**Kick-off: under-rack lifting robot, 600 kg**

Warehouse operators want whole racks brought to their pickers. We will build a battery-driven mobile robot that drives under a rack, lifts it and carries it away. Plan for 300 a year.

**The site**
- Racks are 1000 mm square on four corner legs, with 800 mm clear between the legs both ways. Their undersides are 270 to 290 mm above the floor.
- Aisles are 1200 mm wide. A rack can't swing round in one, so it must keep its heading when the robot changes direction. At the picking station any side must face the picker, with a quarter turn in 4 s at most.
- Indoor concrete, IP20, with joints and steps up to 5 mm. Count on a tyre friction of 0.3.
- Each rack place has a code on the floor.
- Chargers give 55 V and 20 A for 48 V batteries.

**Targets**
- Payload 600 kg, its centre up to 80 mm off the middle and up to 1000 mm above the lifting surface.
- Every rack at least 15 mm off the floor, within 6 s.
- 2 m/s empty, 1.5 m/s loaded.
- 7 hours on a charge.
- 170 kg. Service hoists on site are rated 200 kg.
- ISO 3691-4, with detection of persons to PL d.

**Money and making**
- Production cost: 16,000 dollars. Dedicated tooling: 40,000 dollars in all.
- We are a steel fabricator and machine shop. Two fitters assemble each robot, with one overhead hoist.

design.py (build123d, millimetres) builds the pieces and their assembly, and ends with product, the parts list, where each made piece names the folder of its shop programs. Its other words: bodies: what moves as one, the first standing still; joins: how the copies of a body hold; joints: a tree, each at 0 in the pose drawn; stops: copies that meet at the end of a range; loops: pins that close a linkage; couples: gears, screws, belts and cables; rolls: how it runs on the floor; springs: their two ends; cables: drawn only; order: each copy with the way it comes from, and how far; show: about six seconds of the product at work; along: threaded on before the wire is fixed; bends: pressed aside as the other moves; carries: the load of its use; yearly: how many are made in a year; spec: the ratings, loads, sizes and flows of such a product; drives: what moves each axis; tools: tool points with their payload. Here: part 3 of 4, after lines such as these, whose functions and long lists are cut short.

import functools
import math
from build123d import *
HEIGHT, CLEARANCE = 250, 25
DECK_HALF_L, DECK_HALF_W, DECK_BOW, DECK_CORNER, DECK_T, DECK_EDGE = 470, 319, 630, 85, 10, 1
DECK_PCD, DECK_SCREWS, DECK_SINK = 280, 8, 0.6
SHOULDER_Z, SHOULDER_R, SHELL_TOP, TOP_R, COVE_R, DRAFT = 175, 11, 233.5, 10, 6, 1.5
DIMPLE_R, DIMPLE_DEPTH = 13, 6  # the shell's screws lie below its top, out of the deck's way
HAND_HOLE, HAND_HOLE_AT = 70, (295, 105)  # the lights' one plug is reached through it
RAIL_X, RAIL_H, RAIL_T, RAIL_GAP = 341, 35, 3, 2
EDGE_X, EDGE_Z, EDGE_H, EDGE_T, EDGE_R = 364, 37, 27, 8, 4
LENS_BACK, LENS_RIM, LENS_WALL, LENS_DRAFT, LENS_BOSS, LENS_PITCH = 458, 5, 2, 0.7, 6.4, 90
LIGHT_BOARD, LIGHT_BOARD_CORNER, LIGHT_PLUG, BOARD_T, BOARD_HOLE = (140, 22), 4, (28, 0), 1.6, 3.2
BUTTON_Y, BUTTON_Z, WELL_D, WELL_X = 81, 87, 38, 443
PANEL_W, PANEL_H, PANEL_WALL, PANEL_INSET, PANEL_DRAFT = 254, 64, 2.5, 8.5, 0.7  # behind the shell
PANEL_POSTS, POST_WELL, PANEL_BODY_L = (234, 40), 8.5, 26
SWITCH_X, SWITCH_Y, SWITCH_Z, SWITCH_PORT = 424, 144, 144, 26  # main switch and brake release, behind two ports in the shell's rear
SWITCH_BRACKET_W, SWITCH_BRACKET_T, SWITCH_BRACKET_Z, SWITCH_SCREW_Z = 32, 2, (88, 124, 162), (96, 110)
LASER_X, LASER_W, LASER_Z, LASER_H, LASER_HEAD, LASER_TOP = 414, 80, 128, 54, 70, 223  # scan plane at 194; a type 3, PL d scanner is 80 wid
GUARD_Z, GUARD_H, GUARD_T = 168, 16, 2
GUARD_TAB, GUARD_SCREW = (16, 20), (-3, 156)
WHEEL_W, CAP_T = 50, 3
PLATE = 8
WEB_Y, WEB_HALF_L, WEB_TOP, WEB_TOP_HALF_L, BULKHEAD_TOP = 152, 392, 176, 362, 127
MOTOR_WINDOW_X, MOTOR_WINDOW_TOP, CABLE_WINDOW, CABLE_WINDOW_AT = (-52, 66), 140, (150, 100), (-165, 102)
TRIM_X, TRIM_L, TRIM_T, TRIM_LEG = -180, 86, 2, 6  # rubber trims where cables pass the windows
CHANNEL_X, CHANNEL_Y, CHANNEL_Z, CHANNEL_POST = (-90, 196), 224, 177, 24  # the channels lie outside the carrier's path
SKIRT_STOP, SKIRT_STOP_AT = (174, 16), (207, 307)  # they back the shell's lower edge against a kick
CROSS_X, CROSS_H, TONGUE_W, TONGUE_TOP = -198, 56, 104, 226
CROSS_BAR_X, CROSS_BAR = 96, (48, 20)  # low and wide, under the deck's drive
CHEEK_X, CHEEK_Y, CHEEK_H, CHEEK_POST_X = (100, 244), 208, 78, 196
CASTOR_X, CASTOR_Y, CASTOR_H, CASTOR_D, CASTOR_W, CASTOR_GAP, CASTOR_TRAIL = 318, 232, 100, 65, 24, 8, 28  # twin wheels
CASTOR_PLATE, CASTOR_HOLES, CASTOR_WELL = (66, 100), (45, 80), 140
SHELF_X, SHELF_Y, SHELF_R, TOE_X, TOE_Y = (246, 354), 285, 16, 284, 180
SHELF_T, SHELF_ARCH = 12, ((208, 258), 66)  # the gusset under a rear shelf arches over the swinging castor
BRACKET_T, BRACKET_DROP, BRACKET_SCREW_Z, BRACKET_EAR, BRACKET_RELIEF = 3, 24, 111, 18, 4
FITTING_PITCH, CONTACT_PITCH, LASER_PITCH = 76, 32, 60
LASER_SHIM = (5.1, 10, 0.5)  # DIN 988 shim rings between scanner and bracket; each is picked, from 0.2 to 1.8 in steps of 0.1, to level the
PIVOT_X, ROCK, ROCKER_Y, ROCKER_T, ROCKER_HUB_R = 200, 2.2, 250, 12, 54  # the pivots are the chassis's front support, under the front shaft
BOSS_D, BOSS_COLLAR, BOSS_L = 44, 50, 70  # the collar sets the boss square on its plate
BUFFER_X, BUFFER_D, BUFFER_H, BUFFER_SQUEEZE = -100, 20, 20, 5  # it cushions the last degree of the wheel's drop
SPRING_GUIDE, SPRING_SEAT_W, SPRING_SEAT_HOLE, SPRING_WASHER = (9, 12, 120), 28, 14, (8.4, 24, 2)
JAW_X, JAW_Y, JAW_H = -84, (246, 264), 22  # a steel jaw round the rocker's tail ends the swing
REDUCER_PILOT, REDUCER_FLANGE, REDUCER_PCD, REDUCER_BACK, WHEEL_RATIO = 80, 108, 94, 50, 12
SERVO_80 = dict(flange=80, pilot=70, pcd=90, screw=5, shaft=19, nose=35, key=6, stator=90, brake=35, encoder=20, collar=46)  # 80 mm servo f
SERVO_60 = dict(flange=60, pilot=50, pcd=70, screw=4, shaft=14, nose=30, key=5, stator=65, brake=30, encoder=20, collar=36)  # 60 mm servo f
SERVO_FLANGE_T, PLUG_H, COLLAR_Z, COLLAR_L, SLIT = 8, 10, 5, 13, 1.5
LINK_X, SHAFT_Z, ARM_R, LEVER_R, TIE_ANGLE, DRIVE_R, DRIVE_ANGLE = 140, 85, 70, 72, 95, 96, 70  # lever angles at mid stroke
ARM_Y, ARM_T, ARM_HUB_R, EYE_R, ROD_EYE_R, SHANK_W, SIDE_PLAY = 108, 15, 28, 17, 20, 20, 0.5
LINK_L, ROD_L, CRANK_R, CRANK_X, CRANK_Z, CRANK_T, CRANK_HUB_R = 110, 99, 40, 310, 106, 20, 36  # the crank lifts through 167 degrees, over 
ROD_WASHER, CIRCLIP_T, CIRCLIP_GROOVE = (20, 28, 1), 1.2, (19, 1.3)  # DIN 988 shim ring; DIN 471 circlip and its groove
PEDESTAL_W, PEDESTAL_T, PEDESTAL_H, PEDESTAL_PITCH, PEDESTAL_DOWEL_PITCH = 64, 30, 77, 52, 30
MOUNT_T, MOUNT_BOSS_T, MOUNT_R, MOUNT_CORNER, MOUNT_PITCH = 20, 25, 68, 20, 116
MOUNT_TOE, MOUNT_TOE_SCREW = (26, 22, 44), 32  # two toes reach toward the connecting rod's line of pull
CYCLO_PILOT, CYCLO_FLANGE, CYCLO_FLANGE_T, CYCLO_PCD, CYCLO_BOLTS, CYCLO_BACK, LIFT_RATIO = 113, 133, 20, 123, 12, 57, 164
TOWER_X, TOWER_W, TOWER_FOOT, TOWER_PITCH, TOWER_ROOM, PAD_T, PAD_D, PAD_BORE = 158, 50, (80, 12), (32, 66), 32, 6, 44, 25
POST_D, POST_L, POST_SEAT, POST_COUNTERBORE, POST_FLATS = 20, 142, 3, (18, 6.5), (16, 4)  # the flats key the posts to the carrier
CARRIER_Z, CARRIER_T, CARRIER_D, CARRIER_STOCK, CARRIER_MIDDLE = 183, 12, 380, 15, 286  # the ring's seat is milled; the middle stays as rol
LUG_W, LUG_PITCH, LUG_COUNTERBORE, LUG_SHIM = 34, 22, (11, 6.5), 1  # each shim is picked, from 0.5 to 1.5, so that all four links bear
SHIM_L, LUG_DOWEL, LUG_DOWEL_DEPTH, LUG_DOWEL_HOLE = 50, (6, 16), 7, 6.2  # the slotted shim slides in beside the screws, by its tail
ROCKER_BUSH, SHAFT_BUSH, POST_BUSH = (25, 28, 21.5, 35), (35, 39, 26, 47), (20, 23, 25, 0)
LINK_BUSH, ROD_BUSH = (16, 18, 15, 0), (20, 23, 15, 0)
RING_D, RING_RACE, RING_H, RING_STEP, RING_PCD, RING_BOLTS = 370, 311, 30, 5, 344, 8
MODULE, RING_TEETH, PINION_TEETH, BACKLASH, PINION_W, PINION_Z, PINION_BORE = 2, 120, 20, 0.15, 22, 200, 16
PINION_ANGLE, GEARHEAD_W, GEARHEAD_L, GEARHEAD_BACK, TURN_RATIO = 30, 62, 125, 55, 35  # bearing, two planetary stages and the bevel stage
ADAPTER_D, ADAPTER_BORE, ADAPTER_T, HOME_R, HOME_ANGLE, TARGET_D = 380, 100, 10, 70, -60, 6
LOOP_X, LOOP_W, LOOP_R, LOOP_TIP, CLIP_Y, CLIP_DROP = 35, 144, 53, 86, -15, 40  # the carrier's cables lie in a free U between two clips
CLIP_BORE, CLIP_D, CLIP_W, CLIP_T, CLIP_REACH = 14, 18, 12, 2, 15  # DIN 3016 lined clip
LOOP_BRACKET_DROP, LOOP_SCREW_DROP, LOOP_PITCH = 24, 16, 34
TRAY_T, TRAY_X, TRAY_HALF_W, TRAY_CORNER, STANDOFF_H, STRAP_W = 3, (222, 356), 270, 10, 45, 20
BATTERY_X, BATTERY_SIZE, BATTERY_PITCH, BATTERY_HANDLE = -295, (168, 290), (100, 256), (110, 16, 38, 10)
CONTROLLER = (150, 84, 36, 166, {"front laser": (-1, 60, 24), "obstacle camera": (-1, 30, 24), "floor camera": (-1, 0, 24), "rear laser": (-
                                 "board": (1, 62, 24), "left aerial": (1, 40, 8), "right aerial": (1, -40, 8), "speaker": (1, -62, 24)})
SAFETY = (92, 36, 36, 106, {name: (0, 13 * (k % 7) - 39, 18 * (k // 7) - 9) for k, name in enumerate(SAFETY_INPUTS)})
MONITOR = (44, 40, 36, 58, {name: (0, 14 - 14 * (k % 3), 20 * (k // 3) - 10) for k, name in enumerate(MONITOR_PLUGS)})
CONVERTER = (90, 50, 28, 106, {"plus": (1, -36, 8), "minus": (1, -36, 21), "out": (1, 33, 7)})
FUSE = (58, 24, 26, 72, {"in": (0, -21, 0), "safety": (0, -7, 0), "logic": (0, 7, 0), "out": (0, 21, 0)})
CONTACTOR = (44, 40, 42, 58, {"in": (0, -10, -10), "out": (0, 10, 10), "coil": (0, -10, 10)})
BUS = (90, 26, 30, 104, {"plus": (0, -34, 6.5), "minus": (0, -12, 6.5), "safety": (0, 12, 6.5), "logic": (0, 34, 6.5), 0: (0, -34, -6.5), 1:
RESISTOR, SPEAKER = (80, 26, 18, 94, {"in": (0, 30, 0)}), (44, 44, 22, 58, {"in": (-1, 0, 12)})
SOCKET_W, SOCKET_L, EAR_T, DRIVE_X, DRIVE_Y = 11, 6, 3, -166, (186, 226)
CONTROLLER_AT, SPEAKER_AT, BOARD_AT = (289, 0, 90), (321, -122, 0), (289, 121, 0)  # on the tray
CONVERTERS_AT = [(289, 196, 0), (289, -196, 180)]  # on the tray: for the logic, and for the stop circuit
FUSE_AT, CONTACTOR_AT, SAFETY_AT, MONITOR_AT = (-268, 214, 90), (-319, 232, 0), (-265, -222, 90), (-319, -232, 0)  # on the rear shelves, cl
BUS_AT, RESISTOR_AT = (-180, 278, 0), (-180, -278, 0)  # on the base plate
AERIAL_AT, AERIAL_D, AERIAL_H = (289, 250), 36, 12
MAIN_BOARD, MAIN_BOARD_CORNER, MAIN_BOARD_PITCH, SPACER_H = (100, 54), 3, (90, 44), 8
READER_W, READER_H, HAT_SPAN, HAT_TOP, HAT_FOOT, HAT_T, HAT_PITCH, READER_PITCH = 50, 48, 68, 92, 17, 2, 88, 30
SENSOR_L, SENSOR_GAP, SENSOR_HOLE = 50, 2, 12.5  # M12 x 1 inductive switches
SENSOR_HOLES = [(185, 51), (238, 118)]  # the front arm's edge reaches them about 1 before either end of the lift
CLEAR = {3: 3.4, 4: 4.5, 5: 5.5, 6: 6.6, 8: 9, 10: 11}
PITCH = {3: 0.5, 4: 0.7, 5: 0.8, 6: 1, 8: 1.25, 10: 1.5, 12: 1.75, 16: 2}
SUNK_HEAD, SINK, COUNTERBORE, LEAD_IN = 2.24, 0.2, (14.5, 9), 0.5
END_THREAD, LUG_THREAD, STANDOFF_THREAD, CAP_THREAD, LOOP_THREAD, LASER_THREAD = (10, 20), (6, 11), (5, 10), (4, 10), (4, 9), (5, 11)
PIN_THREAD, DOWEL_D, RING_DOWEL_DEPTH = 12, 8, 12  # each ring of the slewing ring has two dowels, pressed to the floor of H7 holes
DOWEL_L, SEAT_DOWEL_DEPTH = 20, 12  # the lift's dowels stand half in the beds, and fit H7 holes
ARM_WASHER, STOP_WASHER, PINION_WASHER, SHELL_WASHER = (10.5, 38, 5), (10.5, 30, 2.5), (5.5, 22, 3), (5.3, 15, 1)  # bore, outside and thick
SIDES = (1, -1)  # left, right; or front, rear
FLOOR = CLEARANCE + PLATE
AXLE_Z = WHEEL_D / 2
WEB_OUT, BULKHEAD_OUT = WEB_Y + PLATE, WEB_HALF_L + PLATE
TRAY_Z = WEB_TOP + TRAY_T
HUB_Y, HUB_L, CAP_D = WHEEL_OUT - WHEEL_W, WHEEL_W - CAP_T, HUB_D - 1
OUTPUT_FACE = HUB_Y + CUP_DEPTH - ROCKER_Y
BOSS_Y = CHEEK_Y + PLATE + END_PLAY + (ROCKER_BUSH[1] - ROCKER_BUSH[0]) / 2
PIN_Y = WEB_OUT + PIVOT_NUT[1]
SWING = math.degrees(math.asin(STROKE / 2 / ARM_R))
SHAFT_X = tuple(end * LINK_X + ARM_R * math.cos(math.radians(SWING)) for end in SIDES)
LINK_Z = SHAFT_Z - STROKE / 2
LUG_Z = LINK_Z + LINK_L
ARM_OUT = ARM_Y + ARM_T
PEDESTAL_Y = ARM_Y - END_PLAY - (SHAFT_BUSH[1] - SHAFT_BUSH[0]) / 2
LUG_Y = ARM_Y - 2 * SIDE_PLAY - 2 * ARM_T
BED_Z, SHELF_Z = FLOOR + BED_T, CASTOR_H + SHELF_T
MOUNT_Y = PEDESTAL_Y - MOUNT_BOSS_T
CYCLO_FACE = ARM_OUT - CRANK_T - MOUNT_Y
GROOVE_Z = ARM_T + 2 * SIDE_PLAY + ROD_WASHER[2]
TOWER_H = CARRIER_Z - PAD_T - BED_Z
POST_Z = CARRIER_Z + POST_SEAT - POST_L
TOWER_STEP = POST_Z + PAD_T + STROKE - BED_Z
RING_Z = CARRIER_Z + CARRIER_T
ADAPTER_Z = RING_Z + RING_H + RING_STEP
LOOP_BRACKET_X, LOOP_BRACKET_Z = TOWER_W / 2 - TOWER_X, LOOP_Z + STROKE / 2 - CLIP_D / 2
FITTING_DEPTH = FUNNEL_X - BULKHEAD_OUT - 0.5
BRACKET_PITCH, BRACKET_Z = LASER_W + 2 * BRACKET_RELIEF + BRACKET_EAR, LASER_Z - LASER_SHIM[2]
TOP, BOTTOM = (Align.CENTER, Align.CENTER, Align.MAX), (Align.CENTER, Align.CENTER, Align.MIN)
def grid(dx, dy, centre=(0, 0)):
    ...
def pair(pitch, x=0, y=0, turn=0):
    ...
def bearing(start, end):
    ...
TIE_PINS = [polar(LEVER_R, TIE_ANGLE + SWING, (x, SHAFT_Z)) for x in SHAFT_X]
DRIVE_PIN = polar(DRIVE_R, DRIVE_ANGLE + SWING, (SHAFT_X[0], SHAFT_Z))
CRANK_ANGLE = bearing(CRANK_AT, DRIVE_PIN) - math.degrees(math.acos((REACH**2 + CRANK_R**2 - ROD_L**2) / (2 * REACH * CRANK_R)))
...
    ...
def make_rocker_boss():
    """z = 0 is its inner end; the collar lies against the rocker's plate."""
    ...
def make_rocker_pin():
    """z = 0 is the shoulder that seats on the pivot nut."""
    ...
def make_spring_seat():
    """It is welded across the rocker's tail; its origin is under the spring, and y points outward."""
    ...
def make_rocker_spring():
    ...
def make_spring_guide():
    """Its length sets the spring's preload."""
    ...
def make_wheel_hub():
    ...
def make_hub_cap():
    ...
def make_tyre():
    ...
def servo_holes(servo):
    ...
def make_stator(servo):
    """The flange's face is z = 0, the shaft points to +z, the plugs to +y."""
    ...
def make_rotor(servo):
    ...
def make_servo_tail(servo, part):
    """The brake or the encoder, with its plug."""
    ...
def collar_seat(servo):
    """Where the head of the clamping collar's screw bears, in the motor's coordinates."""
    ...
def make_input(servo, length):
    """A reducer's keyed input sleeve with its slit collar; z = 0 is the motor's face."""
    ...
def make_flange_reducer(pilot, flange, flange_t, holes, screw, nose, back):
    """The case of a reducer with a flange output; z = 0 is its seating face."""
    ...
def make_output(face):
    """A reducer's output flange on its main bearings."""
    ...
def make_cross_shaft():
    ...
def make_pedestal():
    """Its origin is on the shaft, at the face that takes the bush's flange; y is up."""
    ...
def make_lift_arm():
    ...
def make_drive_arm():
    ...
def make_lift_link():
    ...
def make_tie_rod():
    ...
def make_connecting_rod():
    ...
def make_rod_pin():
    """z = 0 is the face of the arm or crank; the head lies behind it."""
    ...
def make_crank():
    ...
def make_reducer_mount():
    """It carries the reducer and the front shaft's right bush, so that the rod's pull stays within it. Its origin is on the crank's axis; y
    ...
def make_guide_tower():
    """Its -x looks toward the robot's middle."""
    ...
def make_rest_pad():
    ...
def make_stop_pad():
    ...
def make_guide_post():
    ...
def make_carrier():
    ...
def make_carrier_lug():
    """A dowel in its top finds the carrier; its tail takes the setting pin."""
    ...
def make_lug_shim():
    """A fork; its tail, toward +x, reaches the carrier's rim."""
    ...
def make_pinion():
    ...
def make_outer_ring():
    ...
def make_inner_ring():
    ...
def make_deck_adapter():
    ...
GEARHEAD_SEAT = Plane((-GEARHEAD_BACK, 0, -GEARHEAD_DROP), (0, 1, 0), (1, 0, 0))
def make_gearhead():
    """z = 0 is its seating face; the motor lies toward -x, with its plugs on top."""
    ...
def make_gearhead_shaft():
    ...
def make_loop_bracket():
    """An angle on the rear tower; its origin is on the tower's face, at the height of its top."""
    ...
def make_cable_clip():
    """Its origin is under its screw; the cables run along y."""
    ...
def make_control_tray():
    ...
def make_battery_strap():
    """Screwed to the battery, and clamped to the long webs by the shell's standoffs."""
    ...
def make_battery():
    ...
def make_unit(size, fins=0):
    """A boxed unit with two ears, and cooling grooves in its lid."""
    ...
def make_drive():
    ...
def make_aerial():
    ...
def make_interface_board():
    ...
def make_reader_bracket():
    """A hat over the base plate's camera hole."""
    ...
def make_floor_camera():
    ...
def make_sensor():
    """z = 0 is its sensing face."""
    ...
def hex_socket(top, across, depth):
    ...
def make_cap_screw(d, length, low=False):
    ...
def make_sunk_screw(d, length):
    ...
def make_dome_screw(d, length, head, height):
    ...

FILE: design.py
def make_shoulder_screw():
    """16 x 16 with a short M12 thread; z = 0 is the shoulder."""
    grip = ARM_T + 2 * SIDE_PLAY
    with BuildPart() as screw:
        Cylinder(LINK_BUSH[0] / 2 - 0.01, grip, align=BOTTOM)
        Cylinder(PIN_THREAD / 2, ARM_T - 1, align=TOP)
        with Locations((0, 0, grip)):
            Cylinder(12, 11, align=BOTTOM)
        chamfer(screw.edges().group_by(Axis.Z)[0] + screw.edges().group_by(Axis.Z)[-1], 1)
        hex_socket(grip + 11, 8, 6)
    return screw.part


@functools.cache
def make_ring(bore, outside, height):
    with BuildPart() as ring:
        Cylinder(outside / 2, height, align=BOTTOM)
        bores([(0, 0)], bore, height, height)
    return ring.part


def make_bush(bore, outside, length, flange):
    """A wrapped bush stands on z = 0; a flanged one hangs from it."""
    wall = (outside - bore) / 2
    with BuildPart() as bush:
        with Locations((0, 0, wall - length if flange else 0)):
            Cylinder(outside / 2, length, align=BOTTOM)
        if flange:
            Cylinder(flange / 2, wall, align=BOTTOM)
            fillet(bush.edges().filter_by(GeomType.CIRCLE).group_by(Axis.Z)[1].sort_by(SortBy.RADIUS)[0], wall)  # the bend under the flange
        Cylinder(bore / 2, 3 * length, mode=Mode.SUBTRACT)
        if flange:
            chamfer(bush.edges().filter_by(GeomType.CIRCLE).group_by(Axis.Z)[0], 0.2 * wall)
            fillet(bush.edges().filter_by(GeomType.CIRCLE).group_by(Axis.Z)[-1].sort_by(SortBy.RADIUS)[0], 0.9 * wall)
        else:
            lead_in(bush, bore, 0.2 * wall)
    return bush.part


def make_nut(d, across, height):
    with BuildPart() as nut:
        with BuildSketch():
            RegularPolygon(across / 2, 6, major_radius=False)
            Circle(d / 2, mode=Mode.SUBTRACT)
        extrude(amount=height)
    return nut.part


def make_standoff(d, across, height, stud):
    with BuildPart() as standoff:
        with BuildSketch():
            RegularPolygon(across / 2, 6, major_radius=False)
        extrude(amount=height)
        Cylinder(d / 2, stud, align=TOP)
        bores([(0, 0)], d, height, 2 * d)
    return standoff.part


def make_circlip():
    """DIN 471, sprung into its groove."""
    inner, lug, width, gap = CIRCLIP_GROOVE[0] / 2, 4, 2.6, 3.6
    with BuildPart() as circlip:
        with BuildSketch():
            with Locations((0, 0.2 * width)):
                Circle(inner + 0.8 * width)
            Rectangle(gap + 2 * lug, inner + lug, align=(Align.CENTER, Align.MAX))
            Circle(inner + lug, mode=Mode.INTERSECT)
            Circle(inner, mode=Mode.SUBTRACT)
            Rectangle(gap, 2 * inner, align=(Align.CENTER, Align.MAX), mode=Mode.SUBTRACT)
        extrude(amount=CIRCLIP_T)
        bores(pair(gap + lug, 0, -inner - 1.4), 2, CIRCLIP_T, CIRCLIP_T)
    return circlip.part


def make_buffer():
    with BuildPart() as buffer:
        Cylinder(BUFFER_D / 2, BUFFER_H, align=BOTTOM)
        Cylinder(3, PLATE, align=TOP)
    return buffer.part


def make_dowel(d=DOWEL_D, length=DOWEL_L):
    with BuildPart() as dowel:
        Cylinder(d / 2, length, align=BOTTOM)
        chamfer(dowel.edges().filter_by(GeomType.CIRCLE), d / 10)
    return dowel.part


# ======== Places


def at(x, y, z, turn=0):
    return Location((x, y, z), (0, 0, turn))


def under(x, y, z):
    return Location((x, y, z), (180, 0, 0))


def outward(side, x, y, z):
    """On one side of the robot, z pointing outward and y up."""
    return Plane((x, side * y, z), (-side, 0, 0), (0, side, 0)).location


def upright(side, x, y, z, thickness, turn=0):
    """A plate in the robot's x and z whose inner face is y from the middle."""
    return Plane((x, y + thickness if side > 0 else -y, z), (1, 0, 0), (0, -1, 0)).location * at(0, 0, 0, turn)


def across(x, y, z):
    """A plate in the robot's y and z whose rear face is at x."""
    return Plane((x, y, z), (0, 1, 0), (1, 0, 0)).location


def end_on(end, x, y, z):
    """At the front or rear, z pointing outward and y up."""
    return at(0, 0, 0, 90 - 90 * end) * across(x, y, z)


def spread(place, points, z=0):
    return [place * at(x, y, z) for x, y in points]


def lying(end, side, thickness):
    """A shelf, turned over where its corner must point the other way."""
    flip = end != side
    return Plane((end * CASTOR_X, side * CASTOR_Y, CASTOR_H + thickness * flip), (end, 0, 0), (0, 0, -1 if flip else 1)).location


WORLD, BELOW = at(0, 0, 0), under(0, 0, 0)
ENDS = [at(0, 0, 0, turn) for turn in (0, 180)]
CORNERS = [(end, side) for end in SIDES for side in SIDES]  # front left, front right, rear left, rear right
CASTORS = [at(end * CASTOR_X, side * CASTOR_Y, CASTOR_H) for end, side in CORNERS]
LIGHTS = [light_plane(end, side).location for end, side in CORNERS]
LIGHT_BOARDS = [place * at(0, 0, -BOARD_T, 90 - 90 * end * side) for place, (end, side) in zip(LIGHTS, CORNERS)]  # their sockets open upward
CASTOR_WHEELS = [place * outward(side, CASTOR_AXLE[0], CASTOR_GAP / 2, CASTOR_AXLE[1]) for place in CASTORS for side in SIDES]
AXLES = [outward(side, 0, ROCKER_Y, AXLE_Z) for side in SIDES]
REDUCERS = [place * at(0, 0, 0, 90 * side) for place, side in zip(AXLES, SIDES)]  # the motors' plugs face forward, away from the tie rods
WHEELS = [outward(side, 0, HUB_Y, AXLE_Z) for side in SIDES]
BOSSES = [outward(side, PIVOT_X, BOSS_Y, AXLE_Z) for side in SIDES]
CYCLO = outward(-1, CRANK_X, MOUNT_Y, CRANK_Z)
CRANK, LIFT_REDUCER = CYCLO * at(0, 0, 0, CRANK_ANGLE), CYCLO * at(0, 0, 0, 90)
GEARHEAD, PINION = at(*PINION_AT, CARRIER_Z, 90), at(*PINION_AT, CARRIER_Z, PINION_ANGLE)  # the motor lies across the robot, ahead of the wheel motors
MOTORS = [place * at(0, 0, -REDUCER_BACK) for place in REDUCERS] + [LIFT_REDUCER * at(0, 0, -CYCLO_BACK)]
TURN_MOTOR = GEARHEAD * GEARHEAD_SEAT.location
SHAFT_ENDS = [(x, side) for x in SHAFT_X for side in SIDES]
LINKS = [upright(side, end * LINK_X, ARM_Y - SIDE_PLAY - ARM_T, LINK_Z, ARM_T, 90) for end, side in CORNERS]
TIES = [upright(side, TIE_PINS[1][0], ARM_OUT + SIDE_PLAY, TIE_PINS[1][1], ARM_T) for side in SIDES]
ROD = upright(-1, DRIVE_PIN[0], ARM_OUT + SIDE_PLAY, DRIVE_PIN[1], ARM_T, bearing(DRIVE_PIN, CRANK_PIN))
BARS = [(place, LINK_L) for place in LINKS] + [(place, 2 * LINK_X) for place in TIES]
ROD_PINS = [outward(-1, x, ARM_OUT, z) for x, z in (DRIVE_PIN, CRANK_PIN)]
LASERS, LASER_BRACKETS = ([place * at(LASER_X, 0, z) for place in ENDS] for z in (LASER_Z, BRACKET_Z))
PANELS = [end_on(end, BULKHEAD_OUT, 0, BUTTON_Z) for end in SIDES]
STOPS, SOCKETS = ([end_on(end, WELL_X, y, BUTTON_Z) for end in SIDES] for y in (-BUTTON_Y, BUTTON_Y))
SWITCHES = [end_on(-1, SWITCH_X, -side * SWITCH_Y, SWITCH_Z) for side in SIDES]  # main switch, brake release
SENSORS = [outward(1, x, ARM_OUT + SENSOR_GAP, z) * BELOW for x, z in SENSOR_HOLES] + [at(*HOME_AT, ADAPTER_Z - TARGET_D - SENSOR_GAP)]  # down, high and home
HAT, READER = at(0, 0, FLOOR, 90), at(0, 0, HAT_TOP - HAT_T, 90)
CLIPS = [at(*MOVING_CLIP, CARRIER_Z - CLIP_DROP, 180) * BELOW, at(*FIXED_CLIP, LOOP_BRACKET_Z, 180)]
BATTERY, BOARD = at(BATTERY_X, 0, FLOOR), at(*BOARD_AT[:2], TRAY_Z + SPACER_H)

DRIVES = [at(x, y, FLOOR) for x, y in DRIVES_AT]
AERIALS = [at(AERIAL_AT[0], side * AERIAL_AT[1], TRAY_Z) for side in SIDES]


def standing(place, z=TRAY_Z):
    return at(*place[:2], z, place[2])


def many(piece, places):
    return [place * piece for place in places]


if __name__ == "__main__":
    assembly = Compound(children=[
        at(0, 0, CLEARANCE) * make_base_plate(),  # Base plate-1
        *many(make_long_web(), [upright(side, 0, WEB_Y, 0, PLATE) for side in SIDES]),  # Long web
        across(CROSS_X, 0, FLOOR) * make_cross_web(),  # Cross web-1
        at(CROSS_BAR_X, 0, FLOOR) * make_cross_bar(),  # Cross bar-1
        at(0, 0, FLOOR) * make_front_bed(),  # Front bed-1
        at(0, 0, FLOOR) * make_rear_bed(),  # Rear bed-1
        *many(make_bulkhead(), [end_on(end, WEB_HALF_L, 0, 0) for end in SIDES]),  # Bulkhead
        *many(make_gusset(), [across(x, side * (WEB_OUT + CHEEK_Y) / 2, FLOOR) for x in (CHEEK_X[0], CHEEK_X[1] - PLATE) for side in SIDES]),  # Gusset
        *many(make_shelf_gusset(), [at(-SHELF_X[0] - PLATE / 2, 0, 0, 90 - 90 * side) * across(-PLATE / 2, 0, 0) for side in SIDES]),  # Shelf gusset
        *many(make_pivot_nut(), [outward(side, PIVOT_X, WEB_OUT, AXLE_Z) for side in SIDES]),  # Pivot nut
        *many(make_pivot_cheek(), [upright(side, PIVOT_X, CHEEK_Y, AXLE_Z, PLATE) for side in SIDES]),  # Pivot cheek
        *many(make_rocker_stop(), [at(JAW_X + PLATE / 2, 0, 0, 90 - 90 * side) * across(-PLATE / 2, 0, 0) for side in SIDES]),  # Rocker stop
        *many(make_rear_shelf(), [lying(-1, side, SHELF_T) for side in SIDES]),  # Rear shelf
        *many(make_cable_channel(), [at(sum(CHANNEL_X) / 2, side * CHANNEL_Y, CHANNEL_Z) for side in SIDES]),  # Cable channel
        *many(make_skirt_stop(), [at(end * SKIRT_STOP_AT[0], side * SKIRT_STOP_AT[1], FLOOR) for end, side in CORNERS]),  # Skirt stop
        *many(make_edge_trim(), [at(TRIM_X, side * (WEB_Y + PLATE / 2), CABLE_WINDOW_AT[1] + CABLE_WINDOW[1] / 2) for side in SIDES]),  # Edge trim
        *many(make_buffer(), spread(WORLD, BUFFER_HOLES, FLOOR)),  # Rocker buffer

        *many(make_rocker_plate(), [upright(side, 0, ROCKER_Y, AXLE_Z, ROCKER_T) for side in SIDES]),  # Rocker plate
        *many(make_rocker_boss(), BOSSES),  # Rocker boss
        *many(make_rocker_shelf(), [lying(1, side, PLATE) for side in SIDES]),  # Rocker shelf
        *many(make_bush(*ROCKER_BUSH), [boss * end for boss in BOSSES for end in (BELOW, at(0, 0, BOSS_L))]),  # Rocker bush
        *many(make_rocker_pin(), [outward(side, PIVOT_X, PIN_Y, AXLE_Z) for side in SIDES]),  # Rocker pin
        *many(make_spring_seat(), [at(*hole, SPRING_Z - PLATE, 90 - 90 * side) for hole, side in zip(SPRING_HOLES, SIDES)]),  # Spring seat
        *many(make_spring_guide(), spread(WORLD, SPRING_HOLES, FLOOR)),  # Spring guide
        *many(make_rocker_spring(), spread(WORLD, SPRING_HOLES, SPRING_Z)),  # Rocker spring
        *many(make_ring(*SPRING_WASHER), spread(WORLD, SPRING_HOLES, SPRING_TOP)),  # Spring washer
        *many(make_cap_screw(8, 130), spread(WORLD, SPRING_HOLES, SPRING_TOP + SPRING_WASHER[2])),  # Spring screw
        *many(make_castor_plate(), CASTORS),  # Castor plate
        *many(make_castor_fork(), CASTORS),  # Castor fork
        *many(make_castor_wheel(), CASTOR_WHEELS),  # Castor wheel
        *many(make_cap_screw(8, 16), [p for place in CASTORS[:2] for p in spread(place, grid(*CASTOR_HOLES), PLATE)]),  # Castor screw
        *many(make_cap_screw(8, 20), [p for place in CASTORS[2:] for p in spread(place, grid(*CASTOR_HOLES), SHELF_T)]),  # Rear castor screw

        *many(make_flange_reducer(REDUCER_PILOT, REDUCER_FLANGE, 10, REDUCER_HOLES, 6, OUTPUT_FACE - 5, REDUCER_BACK), REDUCERS),  # Wheel reducer
        *many(make_input(SERVO_80, REDUCER_BACK - 4.5), MOTORS[:2]),  # Wheel reducer input
        *many(make_output(OUTPUT_FACE), AXLES),  # Wheel reducer output
        *many(make_cap_screw(6, 20), [p for place in REDUCERS for p in spread(place, REDUCER_HOLES, ROCKER_T)]),  # Reducer screw
        *many(make_stator(SERVO_80), MOTORS),  # Motor stator
        *many(make_rotor(SERVO_80), MOTORS),  # Motor rotor
        *many(make_servo_tail(SERVO_80, "brake"), MOTORS),  # Motor brake
        *many(make_servo_tail(SERVO_80, "encoder"), MOTORS),  # Motor encoder
        *many(make_cap_screw(5, 16), [p for place in MOTORS for p in spread(place * BELOW, servo_holes(SERVO_80), SERVO_FLANGE_T)]),  # Motor screw
        *many(make_cap_screw(5, 16), [place * collar_seat(SERVO_80) for place in MOTORS]),  # Collar screw
        *many(make_wheel_hub(), WHEELS),  # Wheel hub
        *many(make_tyre(), WHEELS),  # Tyre
        *many(make_cap_screw(8, 20), [p for place in WHEELS for p in spread(place, OUTPUT_HOLES, HUB_L - COUNTERBORE[1])]),  # Hub screw
        *many(make_hub_cap(), [place * at(0, 0, HUB_L) for place in WHEELS]),  # Hub cap
        *many(make_sunk_screw(4, 10), [p for place in WHEELS for p in spread(place, CAP_HOLES, WHEEL_W)]),  # Hub cap screw

        *many(make_cross_shaft(), [upright(-1, x, 0, SHAFT_Z, 0, SWING) for x in SHAFT_X]),  # Cross shaft
        *many(make_dowel(), spread(WORLD, SEAT_DOWELS, BED_Z - DOWEL_L / 2)),  # Seat dowel
        *many(make_pedestal(), [outward(side, x, PEDESTAL_Y, SHAFT_Z) for x, side in SHAFT_ENDS if (x, side) != SHAFT_ENDS[1]]),  # Pedestal
        *many(make_bush(*SHAFT_BUSH), [outward(side, x, PEDESTAL_Y, SHAFT_Z) for x, side in SHAFT_ENDS]),  # Shaft bush
        *many(make_cap_screw(6, 90), spread(WORLD, PEDESTAL_HOLES, BED_Z + PEDESTAL_H)),  # Pedestal screw
        *many(make_lift_arm(), [upright(side, x, ARM_Y, SHAFT_Z, ARM_T, SWING) for x, side in SHAFT_ENDS if (x, side) != SHAFT_ENDS[1]]),  # Lift arm
        upright(-1, SHAFT_X[0], ARM_Y, SHAFT_Z, ARM_T, SWING) * make_drive_arm(),  # Drive arm-1
        *many(make_ring(*ARM_WASHER), [outward(side, x, ARM_OUT, SHAFT_Z) for x, side in SHAFT_ENDS]),  # Arm washer
        *many(make_cap_screw(10, 20), [outward(side, x, ARM_OUT + ARM_WASHER[2], SHAFT_Z) for x, side in SHAFT_ENDS]),  # Arm screw
        *many(make_lift_link(), LINKS),  # Lift link
        *many(make_tie_rod(), TIES),  # Tie rod
        ROD * make_connecting_rod(),  # Connecting rod-1
        *many(make_bush(*LINK_BUSH), [place * at(x, 0, 0) for place, length in BARS for x in (0, length)]),  # Link bush
        *many(make_shoulder_screw(), [p for end, side in CORNERS for p in (outward(side, end * LINK_X, ARM_Y, LINK_Z) * BELOW, outward(side, end * LINK_X, LUG_Y + ARM_T, LUG_Z))]),  # Link pin
        *many(make_shoulder_screw(), [outward(side, x, ARM_OUT, z) for side in SIDES for x, z in TIE_PINS]),  # Tie pin
        *many(make_bush(*ROD_BUSH), spread(ROD, [(0, 0), (ROD_L, 0)])),  # Rod bush
        *many(make_rod_pin(), ROD_PINS),  # Rod pin
        *many(make_ring(*ROD_WASHER), [place * at(0, 0, GROOVE_Z - ROD_WASHER[2]) for place in ROD_PINS]),  # Rod washer
        *many(make_circlip(), [place * at(0, 0, GROOVE_Z) for place in ROD_PINS]),  # Rod circlip
        CYCLO * make_reducer_mount(),  # Reducer mount-1
        *many(make_cap_screw(8, 35), spread(WORLD, MOUNT_HOLES, BED_Z + MOUNT_TOE[1])),  # Toe screw
        LIFT_REDUCER * make_flange_reducer(CYCLO_PILOT, CYCLO_FLANGE, CYCLO_FLANGE_T, CYCLO_HOLES, CLEAR[5], MOUNT_T, CYCLO_BACK),  # Lift reducer-1
        MOTORS[2] * make_input(SERVO_80, CYCLO_BACK - 4.5),  # Lift reducer input-1
        CRANK * make_output(CYCLO_FACE),  # Lift reducer output-1
        *many(make_cap_screw(5, 35), spread(CYCLO * BELOW, CYCLO_HOLES, CYCLO_FLANGE_T)),  # Mount screw
        CRANK * at(0, 0, CYCLO_FACE) * make_crank(),  # Crank-1
        *many(make_cap_screw(8, 25), spread(CRANK, OUTPUT_HOLES, CYCLO_FACE + CRANK_T - COUNTERBORE[1])),  # Crank screw
        *many(make_guide_tower(), [place * at(TOWER_X, 0, BED_Z) for place in ENDS]),  # Guide tower
        *many(make_cap_screw(6, 25), spread(WORLD, TOWER_HOLES, BED_Z + TOWER_FOOT[1])),  # Tower screw
        *many(make_bush(*POST_BUSH), [at(x, y, BED_Z + z) for x, y in pair(2 * TOWER_X) for z in (TOWER_STEP + 1, TOWER_H - 1 - POST_BUSH[2])]),  # Post bush
        *many(make_rest_pad(), spread(WORLD, pair(2 * TOWER_X), BED_Z + TOWER_H)),  # Rest pad
        *many(make_guide_post(), spread(WORLD, pair(2 * TOWER_X), POST_Z)),  # Guide post
        *many(make_cap_screw(10, 20, low=True), spread(WORLD, pair(2 * TOWER_X), RING_Z - POST_COUNTERBORE[1])),  # Post screw
        *many(make_stop_pad(), spread(WORLD, pair(2 * TOWER_X), POST_Z)),  # Stop pad
        *many(make_ring(*STOP_WASHER), [under(x, y, POST_Z) for x, y in pair(2 * TOWER_X)]),  # Stop washer
        *many(make_cap_screw(10, 20), [under(x, y, POST_Z - STOP_WASHER[2]) for x, y in pair(2 * TOWER_X)]),  # Stop screw
        at(0, 0, CARRIER_Z) * make_carrier(),  # Carrier-1
        *many(make_carrier_lug(), [upright(side, end * LINK_X, LUG_Y, LUG_Z, ARM_T) for end, side in CORNERS]),  # Carrier lug
        *many(make_dowel(*LUG_DOWEL), spread(WORLD, LUGS_AT, CARRIER_Z - LUG_SHIM - LUG_DOWEL_DEPTH)),  # Lug dowel
        *many(make_lug_shim(), [at(x, y, CARRIER_Z - LUG_SHIM, 180 * (x < 0)) for x, y in LUGS_AT]),  # Lug shim
        *many(make_cap_screw(6, 16), spread(WORLD, LUG_HOLES, RING_Z - LUG_COUNTERBORE[1])),  # Lug screw

        at(0, 0, RING_Z) * make_outer_ring(),  # Slewing outer ring-1
        at(0, 0, RING_Z + RING_STEP) * make_inner_ring(),  # Slewing inner ring-1
        *many(make_cap_screw(10, 30), spread(WORLD, RING_HOLES, RING_Z + RING_H - 11)),  # Ring screw
        *many(make_dowel(), spread(WORLD, RING_DOWELS, RING_Z + RING_DOWEL_DEPTH - DOWEL_L) + spread(WORLD, ADAPTER_DOWELS, ADAPTER_Z - RING_DOWEL_DEPTH)),  # Dowel
        GEARHEAD * make_gearhead(),  # Turn gearhead-1
        TURN_MOTOR * make_input(SERVO_60, GEARHEAD_BACK - 10.6),  # Turn gearhead input-1
        PINION * make_gearhead_shaft(),  # Turn gearhead output-1
        *many(make_sunk_screw(5, 25), spread(GEARHEAD, GEARHEAD_HOLES, CARRIER_STOCK - SINK)),  # Gearhead screw
        TURN_MOTOR * make_stator(SERVO_60),  # Turn stator-1
        TURN_MOTOR * make_rotor(SERVO_60),  # Turn rotor-1
        TURN_MOTOR * make_servo_tail(SERVO_60, "brake"),  # Turn brake-1
        TURN_MOTOR * make_servo_tail(SERVO_60, "encoder"),  # Turn encoder-1
        *many(make_cap_screw(4, 16), spread(TURN_MOTOR * BELOW, servo_holes(SERVO_60), SERVO_FLANGE_T)),  # Turn motor screw
        TURN_MOTOR * collar_seat(SERVO_60) * make_cap_screw(4, 12),  # Turn collar screw-1
        at(*PINION_AT, PINION_Z, PINION_ANGLE) * make_pinion(),  # Pinion-1
        at(*PINION_AT, PINION_Z + PINION_W) * make_ring(*PINION_WASHER),  # Pinion washer-1
        at(*PINION_AT, PINION_Z + PINION_W + PINION_WASHER[2]) * make_dome_screw(5, 12, 9.5, 2.75),  # Pinion screw-1
        at(0, 0, ADAPTER_Z) * make_deck_adapter(),  # Deck adapter-1
        *many(make_sunk_screw(8, 25), spread(WORLD, ADAPTER_HOLES, ADAPTER_Z + ADAPTER_T - SINK)),  # Adapter screw
        under(*HOME_AT, ADAPTER_Z) * make_cap_screw(TARGET_D, 8),  # Home target-1
        at(0, 0, HEIGHT - DECK_T) * make_deck(),  # Deck-1
        *many(make_sunk_screw(8, 35), spread(WORLD, DECK_HOLES, HEIGHT - DECK_SINK)),  # Deck screw

        under(*MOVING_CLIP, CARRIER_Z) * make_standoff(5, 8, CLIP_DROP, 10),  # Clip standoff-1
        at(LOOP_BRACKET_X, 0, LOOP_BRACKET_Z) * make_loop_bracket(),  # Loop bracket-1
        *many(make_cap_screw(4, 10), spread(across(LOOP_BRACKET_X, 0, LOOP_BRACKET_Z - LOOP_SCREW_DROP), pair(LOOP_PITCH), BRACKET_T)),  # Loop screw
        *many(make_cable_clip(), CLIPS),  # Cable clip
        CLIPS[0] * at(0, 0, CLIP_T) * make_cap_screw(5, 10),  # Standoff screw-1
        CLIPS[1] * at(0, 0, CLIP_T) * make_cap_screw(4, 8),  # Clip screw-1
        SENSORS[0] * make_sensor(),  # Down switch-1
        *many(make_sensor(), SENSORS[1:]),  # Inductive switch
        *many(make_nut(12, 17, 4), [outward(1, x, y, z) for y in (WEB_Y - 4, WEB_OUT) for x, z in SENSOR_HOLES] + [at(*HOME_AT, z) for z in (CARRIER_Z + CARRIER_STOCK, CARRIER_Z - 4)]),  # Switch nut
        HAT * make_reader_bracket(),  # Reader bracket-1
        READER * make_floor_camera(),  # Floor camera-1
        *many(make_cap_screw(4, 8), spread(READER, pair(READER_PITCH), HAT_T) + spread(HAT, pair(HAT_PITCH), HAT_T)),  # Reader screw
        *many(make_drive(), DRIVES),  # Servo drive
        *many(make_cap_screw(4, 10), spread(WORLD, DRIVE_HOLES + BAY_HOLES, FLOOR + EAR_T) + spread(WORLD, SHELF_HOLES, SHELF_Z + EAR_T)),  # Drive screw
        BATTERY * make_battery(),  # Battery-1
        *many(make_battery_strap(), spread(WORLD, pair(BATTERY_PITCH[0], BATTERY_X), WEB_TOP)),  # Battery strap
        *many(make_cap_screw(5, 10), spread(WORLD, BATTERY_HOLES, TRAY_Z)),  # Battery screw
        standing(FUSE_AT, SHELF_Z) * make_unit(FUSE),  # Main fuse-1

        standing(CONTACTOR_AT, SHELF_Z) * make_unit(CONTACTOR),  # Contactor-1
        standing(SAFETY_AT, SHELF_Z) * make_unit(SAFETY),  # Safety controller-1
        standing(MONITOR_AT, SHELF_Z) * make_unit(MONITOR),  # Speed monitor-1
        standing(BUS_AT, FLOOR) * make_unit(BUS),  # Bus block-1
        standing(RESISTOR_AT, FLOOR) * make_unit(RESISTOR),  # Brake resistor-1
        at(0, 0, WEB_TOP) * make_control_tray(),  # Control tray-1
        standing(CONTROLLER_AT) * make_unit(CONTROLLER, 9),  # Controller-1
        *many(make_unit(CONVERTER, 5), [standing(place) for place in CONVERTERS_AT]),  # Converter
        standing(SPEAKER_AT) * make_unit(SPEAKER, 5),  # Speaker-1
        *many(make_cap_screw(4, 8), spread(WORLD, TRAY_HOLES, TRAY_Z + EAR_T)),  # Tray screw
        *many(make_aerial(), AERIALS),  # Aerial
        *many(make_standoff(3, 5.5, SPACER_H, 6), spread(WORLD, BOARD_HOLES, TRAY_Z)),  # Board spacer
        BOARD * make_interface_board(),  # Interface board-1
        *many(make_cap_screw(3, 6), spread(BOARD, grid(*MAIN_BOARD_PITCH), BOARD_T)),  # Board screw
        *many(make_standoff(5, 8, STANDOFF_H, 10), spread(WORLD, STANDOFFS, TRAY_Z)),  # Shell standoff

        *many(make_laser_bracket(), LASER_BRACKETS),  # Laser bracket
        *many(make_cap_screw(4, 10), [p for end in SIDES for p in spread(end_on(end, BULKHEAD_OUT, 0, BRACKET_SCREW_Z), pair(BRACKET_PITCH), BRACKET_T)]),  # Bracket screw
        *many(make_ring(*LASER_SHIM), [p for place in LASER_BRACKETS for p in spread(place, LASER_HOLES, 0)]),  # Laser shim
        *many(make_laser(), LASERS),  # Laser scanner
        *many(make_cap_screw(5, 12), [p for place in LASER_BRACKETS for p in spread(place * BELOW, LASER_HOLES, BRACKET_T)]),  # Laser screw
        *many(make_laser_guard(), [place * at(0, 0, GUARD_Z - LASER_Z) for place in LASERS]),  # Laser guard
        *many(make_cap_screw(3, 6), [place * outward(side, GUARD_SCREW[0], LASER_W / 2 + GUARD_T, GUARD_SCREW[1] - LASER_Z) for place in LASERS for side in SIDES]),  # Guard screw
        PANELS[0] * make_fitting(True),  # Obstacle camera-1
        PANELS[1] * make_fitting(False),  # Charging block-1
        PANELS[1] * at(CONTACT_PITCH / 2, 0, FITTING_DEPTH) * make_charge_contact(),  # Plus contact-1
        PANELS[1] * at(-CONTACT_PITCH / 2, 0, FITTING_DEPTH) * make_charge_contact(),  # Minus contact-1
        *many(make_cap_screw(4, 12), [p for place in PANELS for p in spread(place, pair(FITTING_PITCH), 5)]),  # Fitting screw
        *many(make_end_panel(), PANELS),  # End panel
        *many(make_cap_screw(4, 10), [p for place in PANELS for p in spread(place, grid(*PANEL_POSTS), PANEL_WALL)]),  # Panel screw
        *many(make_panel_body(16, 20, 5, (13, 9)), STOPS),  # Stop button body
        *many(make_stop_head(), STOPS),  # Stop button head
        *many(make_nut(16, 19, 4), [place * under(0, 0, -PANEL_WALL) for place in STOPS]),  # Stop button nut
        SOCKETS[0] * make_panel_body(22, 28, 14, (22, 10)),  # Charging socket-1
        SOCKETS[0] * at(0, 0, 4) * make_insert(4),  # Socket insert-1
        SOCKETS[0] * make_socket_cap(),  # Socket cap-1
        SOCKETS[1] * make_panel_body(22, 28, 12, (22, 8)),  # Start button-1
        SOCKETS[1] * at(0, 0, 4) * make_insert(),  # Start button face-1
        *many(make_switch_bracket(), SWITCHES),  # Switch bracket
        *many(make_cap_screw(4, 10), spread(end_on(-1, BULKHEAD_OUT, 0, 0), SWITCH_HOLES, SWITCH_BRACKET_T)),  # Switch screw
        SWITCHES[0] * make_panel_body(22, 28, 12, (22, 8)),  # Main switch-1
        SWITCHES[0] * at(0, 0, 4) * make_insert(keyhole=True),  # Main switch barrel-1
        SWITCHES[1] * make_panel_body(22, 28, 12, (22, 8)),  # Release button-1
        SWITCHES[1] * at(0, 0, 4) * make_insert(),  # Release button face-1
        *many(make_nut(22, 26, 4), [place * under(0, 0, -PANEL_WALL) for place in SOCKETS] + [place * under(0, 0, -SWITCH_BRACKET_T) for place in SWITCHES]),  # Panel nut
        *many(make_bumper_rail(), [place * at(0, 0, FLOOR) for place in ENDS]),  # Bumper rail
        *many(make_rail_foot(), [place * at(0, 0, FLOOR) for place in ENDS]),  # Rail foot
        *many(make_cap_screw(5, 10), spread(WORLD, FOOT_HOLES, FLOOR + RAIL_T)),  # Foot screw
        *many(make_bumper_edge(), [place * at(0, 0, EDGE_Z) for place in ENDS]),  # Bumper edge

        WORLD * make_shell(),  # Shell-1
        *many(make_lens(), LIGHTS),  # Lens
        *many(make_light_board(), LIGHT_BOARDS),  # Light board
        *many(make_dome_screw(2.9, 9.5, 5.6, 2.4), [p for place in LIGHTS for p in spread(place * BELOW, pair(LENS_PITCH), BOARD_T)]),  # Light screw
        *many(make_ring(*SHELL_WASHER), spread(WORLD, STANDOFFS, SHELL_TOP - DIMPLE_DEPTH)),  # Shell washer
        *many(make_dome_screw(5, 12, 9.5, 2.75), spread(WORLD, STANDOFFS, SHELL_TOP - DIMPLE_DEPTH + SHELL_WASHER[2])),  # Shell screw
        at(*HAND_HOLE_AT, SHELL_TOP) * make_blind_grommet(),  # Blind grommet-1
    ])

# ======== Product


def names(piece, *numbers):
    return [f"{piece}-{n}" for n in numbers]


def run(piece, first, count):
    return names(piece, *range(first, first + count))


def nth(piece, k, count):
    """The k-th set of so many copies."""
    return run(piece, k * count + 1, count)


def each(k, *pieces):
    return [f"{piece}-{k + 1}" for piece in pieces]


def made(piece, material, finish):
    return {piece: {"folder": piece.lower().replace(" ", "_"), "material": material, "finish": finish}}


def bought(name, grams, finish="black paint", material="steel", threads=()):
    return {"bought": name, "grams": grams, "finish": finish, "material": material, "threads": list(threads)}


def thread(d, points, start, end, male=False, pitch=None, place=WORLD):
    return [{"male": male, "d": d, "pitch": pitch or PITCH[d], "from": spot(place, x, y, start), "to": spot(place, x, y, end)} for x, y in points]


def collar_thread(servo):
    return thread(servo["screw"], CENTRE, -servo["screw"] - SLIT / 2, -4 * servo["screw"], place=collar_seat(servo))


def spot(place, x, y, z):
    return [round(v, 3) for v in (place * at(x, y, z)).position]


def axis_of(place, sign=1):
    return [round(sign * v, 6) for v in place.z_axis.direction]


def put(copies, way=None, travel=60):
    return {"put": [copies] if isinstance(copies, str) else copies, **({"from": list(way), "travel": travel} if way else {})}


def group(name, way, travel, *steps):
    """Built aside, then put in as one."""
    return [{"group": name, "steps": flat(steps)}, put("@" + name, way, travel)]


def flat(steps):
    return [s for step in steps for s in (step if isinstance(step, list) else [step])]


S355, S235, ALUMINIUM = "structural steel S355", "mild steel S235", "aluminium 6061-T6"
BLACK, BLACKENED, ZINC, ANODISED, STEEL = "#1e1e20 paint", "blackened steel", "zinc steel", "aluminium", "bright steel"
UP, DOWN, LEFT, RIGHT, FORWARD, BACK, CENTRE = (0, 0, 1), (0, 0, -1), (0, 1, 0), (0, -1, 0), (1, 0, 0), (-1, 0, 0), [(0, 0)]
BIG_SERVO = "servo motor 48 V 750 W, 2.39 N m, 3000 rpm, 80 flange, with 24 V brake of 2.4 N m and safety-rated sine-cosine encoder"
SMALL_SERVO = "servo motor 48 V 200 W, 0.64 N m, 3000 rpm, 60 flange, with 24 V brake of 1.3 N m and encoder"
WHEEL_GEAR = "planetary wheel reducer 12:1, 40 N m rated and 80 peak, 8 kN radial, IP65"
LIFT_GEAR = "cycloidal reducer 164:1, 245 N m rated and 612 peak, sealed, with main bearings"
TURN_GEAR = "right-angle planetary gearbox 35:1, two stages, 40 N m, size 60, 125 long"
SLEWING_RING = "four-point ball slewing ring 370 x 35, 120 inner teeth of module 2, with lip seals"
CASTOR = "low twin-wheel swivel castor for guided vehicles, two wheels 65 x 24 polyurethane, 300 kg at 6 km/h"
STOP_BUTTON = "low-profile mushroom stop switch, 16 mm hole, latching, two break contacts, 24 V"
SOCKET = "charging socket 22 mm, 4 poles, 60 V 20 A, with sprung cap"
START_BUTTON = "start push button 22 mm, one make contact, 24 V"
RELEASE_BUTTON = "latching push button 22 mm, two make contacts, 24 V"
MAIN_SWITCH = "lockable rotary main switch 22 mm, 2 positions, maintained, 60 V"
CHARGING = "charging contact block, 2 poles, 60 V 40 A"
BUSH = "mild steel strip with sintered bronze and PTFE lining"
SCREWS = {
    "ISO4762 M3x6": ["Board screw", "Guard screw"], "ISO4762 M4x8": ["Reader screw", "Tray screw", "Clip screw"],
    "ISO4762 M4x10": ["Drive screw", "Panel screw", "Switch screw", "Loop screw"], "ISO4762 M4x12": ["Fitting screw", "Turn collar screw"], "ISO4762 M4x16": ["Turn motor screw"],
    "ISO4762 M5x10": ["Battery screw", "Foot screw", "Standoff screw"], "ISO4762 M5x16": ["Motor screw", "Collar screw"], "ISO4762 M5x35": ["Mount screw"],
    "ISO4762 M6x8": ["Home target"], "ISO4762 M6x16": ["Lug screw"], "ISO4762 M6x20": ["Reducer screw"], "ISO4762 M6x25": ["Tower screw"], "ISO4762 M6x90": ["Pedestal screw"],
    "ISO4762 M8x16": ["Castor screw"], "ISO4762 M8x20": ["Hub screw", "Rear castor screw"], "ISO4762 M8x25": ["Crank screw"], "ISO4762 M8x35": ["Toe screw"], "ISO4762 M8x130": ["Spring screw"],
    "ISO4762 M10x20": ["Arm screw", "Stop screw"], "ISO4762 M10x30": ["Ring screw"],
    "ISO10642 M4x10": ["Hub cap screw"], "ISO10642 M5x25": ["Gearhead screw"], "ISO10642 M8x25": ["Adapter screw"],
    "ISO7380 M5x12": ["Shell screw", "Pinion screw"], "TAPPING 2.9x9.5": ["Light screw"], "ISO2338 8x20": ["Dowel", "Seat dowel"], "ISO2338 6x16": ["Lug dowel"],
}

pieces = {
    **{k: v for piece in ("Base plate", "Long web", "Cross web", "Bulkhead", "Gusset", "Pivot cheek", "Rear shelf", "Rocker plate", "Rocker boss", "Rocker shelf", "Carrier", "Front bed", "Rear bed", "Rocker stop") for k, v in made(piece, S355, BLACK).items()},
    **{k: v for piece in ("Lift arm", "Drive arm", "Lift link", "Tie rod", "Connecting rod", "Crank", "Carrier lug") for k, v in made(piece, S355, ZINC).items()},
    **{k: v for piece in ("Wheel hub", "Pedestal", "Guide tower", "Deck adapter", "Reducer mount") for k, v in made(piece, ALUMINIUM, ANODISED).items()},
    **{k: v for piece in ("Control tray", "Battery strap", "Reader bracket", "Switch bracket") for k, v in made(piece, S235, ZINC).items()},
    **made("Deck", ALUMINIUM, "#403d41 paint"), **made("Hub cap", ALUMINIUM, "#2b2b2d paint"),
    **made("Shell", "ABS", "#2b9fbd plastic"), **made("End panel", "PC-ABS V0", "#1b1c1e plastic"), **made("Lens", "PC", "#f6fad2 plastic"),
    **made("Bumper rail", S235, "#55595a paint"), **made("Rail foot", S235, "#55595a paint"),
    **made("Laser bracket", S235, BLACK), **made("Laser guard", S235, "#c9c8c0 paint"),
    **made("Rocker pin", "alloy steel 42CrMo4", STEEL), **made("Cross shaft", "alloy steel 42CrMo4", BLACKENED),
    **made("Guide post", "hardened shaft steel", STEEL), **made("Pinion", "case-hardening steel 16MnCr5", STEEL), **made("Rest pad", "rubber NBR", "black rubber"),
    **made("Interface board", "FR4", "green plastic"), **made("Light board", "FR4", "white plastic"),
    **made("Cable channel", S235, BLACK), **made("Skirt stop", S235, BLACK), **made("Stop pad", "rubber NBR", "black rubber"),
    **made("Rod pin", "case-hardening steel 16MnCr5", STEEL), **made("Lug shim", "stainless steel 304", STEEL),
    **{k: v for piece in ("Cross bar", "Shelf gusset", "Pivot nut", "Spring seat") for k, v in made(piece, S355, BLACK).items()},
    **made("Rocker spring", "spring steel", BLACKENED), **made("Spring guide", S235, ZINC), **made("Loop bracket", S235, ZINC),
    **{piece: {"bought": size} for size, users in SCREWS.items() for piece in users},
    "Deck screw": {"bought": "ISO10642 M8x35", "finish": BLACKENED},
    "Post screw": bought("low-head socket screw DIN 7984, M10 x 20, 10.9", 19, BLACKENED, threads=thread(10, CENTRE, 0, -20, True)),
    "Laser screw": bought("socket screw ISO 4762, M5 x 12, 8.8, with pre-applied thread lock", 3.7, BLACKENED, threads=thread(5, CENTRE, 0, -12, True)),
    "Laser shim": bought("shim ring DIN 988, 5 x 10 x 0.5", 0.2, STEEL),
    "Bracket screw": bought("socket screw ISO 4762, M4 x 10, 8.8, with pre-applied thread lock", 2, BLACKENED, threads=thread(4, CENTRE, 0, -10, True)),
    "Edge trim": bought("self-adhesive rubber edge trim for 8 mm plate, cut to length", 5, "black rubber", "rubber"),
    **{piece: bought("ground shoulder screw 16 x 16, M12 x 14, hardened, 12.9", 72, BLACKENED, threads=thread(PIN_THREAD, CENTRE, 0, 1 - ARM_T, True)) for piece in ("Link pin", "Tie pin")},
    "Rod washer": bought("shim ring DIN 988, 20 x 28 x 1", 2.4, STEEL), "Rod bush": bought("wrapped composite bush 20 x 23 x 15", 12, STEEL, BUSH),
    "Rod circlip": {**bought("shaft circlip DIN 471 20 x 1.2, groove 19 x 1.3", 1.3, BLACKENED, "spring steel"), "flexible": True},
    "Blind grommet": bought("blind rubber grommet for a 70 hole in 3.5 sheet", 16, "black rubber", "rubber"),
    "Spring washer": bought("large washer ISO 7093 M8, 24 x 2", 6, ZINC), "Stop washer": bought("large washer ISO 7093 M10, 30 x 2.5", 12, ZINC),
    "Arm washer": bought("shaft end washer M10, 38 x 5", 41, BLACKENED), "Pinion washer": bought("hardened shaft end washer M5, 22 x 3", 8, BLACKENED), "Shell washer": bought("large washer ISO 7093 M5, 15 x 1", 1.2, ZINC),
    "Shell standoff": bought("male-female hexagon standoff M5 x 45 + 10", 18, ZINC, threads=thread(5, CENTRE, 0, -10, True) + thread(5, CENTRE, STANDOFF_H, STANDOFF_H - 10)),
    "Clip standoff": bought("male-female hexagon standoff M5 x 40 + 10", 16, ZINC, threads=thread(5, CENTRE, 0, -10, True) + thread(5, CENTRE, CLIP_DROP, CLIP_DROP - 10)),
    "Cable clip": bought("rubber-lined cable clip DIN 3016, 14 x 12", 6, ZINC),
    "Board spacer": bought("male-female hexagon standoff M3 x 8 + 6", 1.5, "brass", "brass", thread(3, CENTRE, 0, -6, True) + thread(3, CENTRE, SPACER_H, SPACER_H - 6)),
    "Rocker bush": bought("flanged composite bush 25 x 28 x 21.5, flange 35", 25, STEEL, BUSH), "Shaft bush": bought("flanged composite bush 35 x 39 x 26, flange 47", 56, STEEL, BUSH),
    "Link bush": bought("wrapped composite bush 16 x 18 x 15", 6, STEEL, BUSH), "Post bush": bought("wrapped composite bush 20 x 23 x 25", 20, STEEL, BUSH),
    "Rocker buffer": bought("rubber buffer 20 x 20, M6 stud cut to 8", 16, "black rubber", "rubber", thread(6, CENTRE, 0, -PLATE, True)),
    "Castor plate": bought(CASTOR, 500, ZINC, threads=thread(8, grid(*CASTOR_HOLES), 0, -PLATE)), "Castor fork": bought(CASTOR, 480, ZINC), "Castor wheel": bought(CASTOR, 220, "#c4622d plastic", "polyurethane"),
    "Tyre": bought("press-on polyurethane tyre 160 x 50 on a steel band, bore 130, 400 kg", 800, "#c4622d plastic", "polyurethane"),
    "Wheel reducer": bought(WHEEL_GEAR, 1600, "grey steel", threads=thread(6, REDUCER_HOLES, 0, -10) + thread(5, servo_holes(SERVO_80), -REDUCER_BACK, 12 - REDUCER_BACK)),
    "Wheel reducer input": bought(WHEEL_GEAR, 160, STEEL, threads=collar_thread(SERVO_80)), "Wheel reducer output": bought(WHEEL_GEAR, 1100, STEEL, threads=thread(8, OUTPUT_HOLES, OUTPUT_FACE, OUTPUT_FACE - 16)),
    "Lift reducer": bought(LIFT_GEAR, 3300, "grey steel", threads=thread(5, servo_holes(SERVO_80), -CYCLO_BACK, 12 - CYCLO_BACK)),
    "Lift reducer input": bought(LIFT_GEAR, 200, STEEL, threads=collar_thread(SERVO_80)), "Lift reducer output": bought(LIFT_GEAR, 700, STEEL, threads=thread(8, OUTPUT_HOLES, CYCLO_FACE, CYCLO_FACE - 16)),
    "Turn gearhead": bought(TURN_GEAR, 1550, "grey steel", threads=thread(5, GEARHEAD_HOLES, 0, -12) + thread(4, servo_holes(SERVO_60), 0, 12, place=GEARHEAD_SEAT.location)),
    "Turn gearhead input": bought(TURN_GEAR, 110, STEEL, threads=collar_thread(SERVO_60)), "Turn gearhead output": bought(TURN_GEAR, 240, STEEL, threads=thread(5, CENTRE, PINION_Z - CARRIER_Z + PINION_W - 1, PINION_Z - CARRIER_Z + PINION_W - 15)),
    "Motor stator": bought(BIG_SERVO, 1750), "Motor rotor": bought(BIG_SERVO, 720, STEEL), "Motor brake": bought(BIG_SERVO, 620), "Motor encoder": bought(BIG_SERVO, 110, "black plastic"),
    "Turn stator": bought(SMALL_SERVO, 700), "Turn rotor": bought(SMALL_SERVO, 300, STEEL), "Turn brake": bought(SMALL_SERVO, 330), "Turn encoder": bought(SMALL_SERVO, 70, "black plastic"),
    "Slewing outer ring": bought(SLEWING_RING, 6500, "grey steel"),
    "Slewing inner ring": bought(SLEWING_RING, 7000, STEEL, threads=thread(8, DECK_HOLES + ADAPTER_HOLES, RING_H, RING_H - 20)),
    "Inductive switch": bought("inductive proximity switch M12 x 1, 4 mm, 24 V PNP", 30, STEEL, "brass", thread(12, CENTRE, 0, -SENSOR_L, True, 1)),
    "Down switch": bought("inductive safety switch M12 x 1, 4 mm, 24 V, PL d, two self-tested outputs", 30, STEEL, "brass", thread(12, CENTRE, 0, -SENSOR_L, True, 1)),
    "Switch nut": bought("sensor lock nut M12 x 1", 4, STEEL, "brass", thread(12, CENTRE, 0, 4, pitch=1)),
    "Floor camera": bought("floor code camera with ring light, 24 V 5 W, Ethernet", 160, material="aluminium", threads=thread(4, pair(READER_PITCH), 0, -8)),
    "Obstacle camera": bought("depth camera 24 V 4 W, Ethernet", 110, "#101012 plastic", "aluminium"),
    "Laser scanner": bought("safety laser scanner IEC 61496 type 3, PL d, 80 x 80 x 95, 270 degrees, 24 V 6 W, Ethernet, 5 m protective range, 60 ms, two self-tested outputs, field sets switched by complementary pairs of inputs",
                            600, "#18181a plastic", "aluminium", thread(LASER_THREAD[0], LASER_HOLES, 0, LASER_THREAD[1])
                            + [t for side in SIDES for t in thread(3, CENTRE, 0, -6, place=outward(side, GUARD_SCREW[0], LASER_W / 2, GUARD_SCREW[1] - LASER_Z))]),
    "Servo drive": bought("servo drive 48 V, 20 A, 60 A peak, CAN, with brake output, chopper, encoder wired through, braking current limit and two-channel safe torque off", 450, material="aluminium"),
    "Battery": bought("lithium iron phosphate battery 48 V 24 Ah, with protection board, thermistor, charging fuse, isolating contactor and CAN", 12500, "dark blue paint", threads=thread(5, grid(*BATTERY_PITCH), WEB_TOP - FLOOR, WEB_TOP - FLOOR - 10)),
    "Main fuse": bought("fuse block 58 V, 60 A main fuse and two 5 A converter fuses", 90, "red plastic", "PA6"), "Contactor": bought("contactor 100 A DC with precharge and mirror contact, 24 V coil", 220, "black plastic", "PA6"),
    "Bus block": bought("distribution block, 2 poles, 100 A, with four 25 A branch fuses", 190, "grey plastic", "PA6"), "Brake resistor": bought("brake resistor 5 ohm 100 W in an aluminium case", 120, ANODISED, "aluminium"),
    "Safety controller": bought("configurable safety controller 24 V 3 W, PL e, with test-pulsed and 8.2 kohm edge inputs, short-circuit-proof 2 A outputs and CAN", 220, "yellow plastic", "PA6"),
    "Speed monitor": bought("safe speed monitor 24 V 2 W, PL d, for two sine-cosine encoders, with direction, speed limits, ramp watch and eight field-set outputs", 130, "yellow plastic", "PA6"),
    "Controller": bought("navigation controller 24 V 12 W with inertial sensor, radio, CAN and Ethernet", 750, material="aluminium"),
    "Converter": bought("DC converter 48 V to 24 V, 6 A, current-limited and short-circuit-proof", 260, ANODISED, "aluminium"), "Speaker": bought("boxed speaker 8 ohm 5 W", 70, "black plastic", "ABS"),
    "Aerial": bought("self-adhesive puck aerial, 2.4 and 5 GHz", 20, "black plastic", "ABS"),
    "Charging block": bought(CHARGING, 90, "black plastic", "PA6", thread(8, pair(CONTACT_PITCH), FITTING_DEPTH, FITTING_DEPTH - 14)),
    **{piece: bought(CHARGING, 40, "copper", "copper", thread(8, CENTRE, 0, -12, True)) for piece in ("Plus contact", "Minus contact")},
    "Stop button body": bought(STOP_BUTTON, 10, "black plastic", "PA6", thread(16, CENTRE, 0, -10, True, 1)), "Stop button head": bought(STOP_BUTTON, 6, "#c8232c plastic", "PA6"),
    "Stop button nut": bought("panel nut M16 x 1", 2, "grey plastic", "PA6", thread(16, CENTRE, 0, 4, pitch=1)), "Panel nut": bought("panel nut M22 x 1", 5, STEEL, "brass", thread(22, CENTRE, 0, 4, pitch=1)),
    "Charging socket": bought(SOCKET, 40, STEEL, "zinc", thread(22, CENTRE, 0, -10, True, 1)), "Socket insert": bought(SOCKET, 4, "black plastic", "PA6"), "Socket cap": bought(SOCKET, 7, "#c8232c plastic", "PA6"),
    "Start button": bought(START_BUTTON, 30, STEEL, "stainless steel", thread(22, CENTRE, 0, -10, True, 1)), "Start button face": bought(START_BUTTON, 4, "green plastic", "PA6"),
    "Main switch": bought(MAIN_SWITCH, 36, STEEL, "stainless steel", thread(22, CENTRE, 0, -10, True, 1)), "Main switch barrel": bought(MAIN_SWITCH, 14, STEEL, "brass"),
    "Release button": bought(RELEASE_BUTTON, 30, STEEL, "stainless steel", thread(22, CENTRE, 0, -10, True, 1)), "Release button face": bought(RELEASE_BUTTON, 4, "yellow plastic", "PA6"),
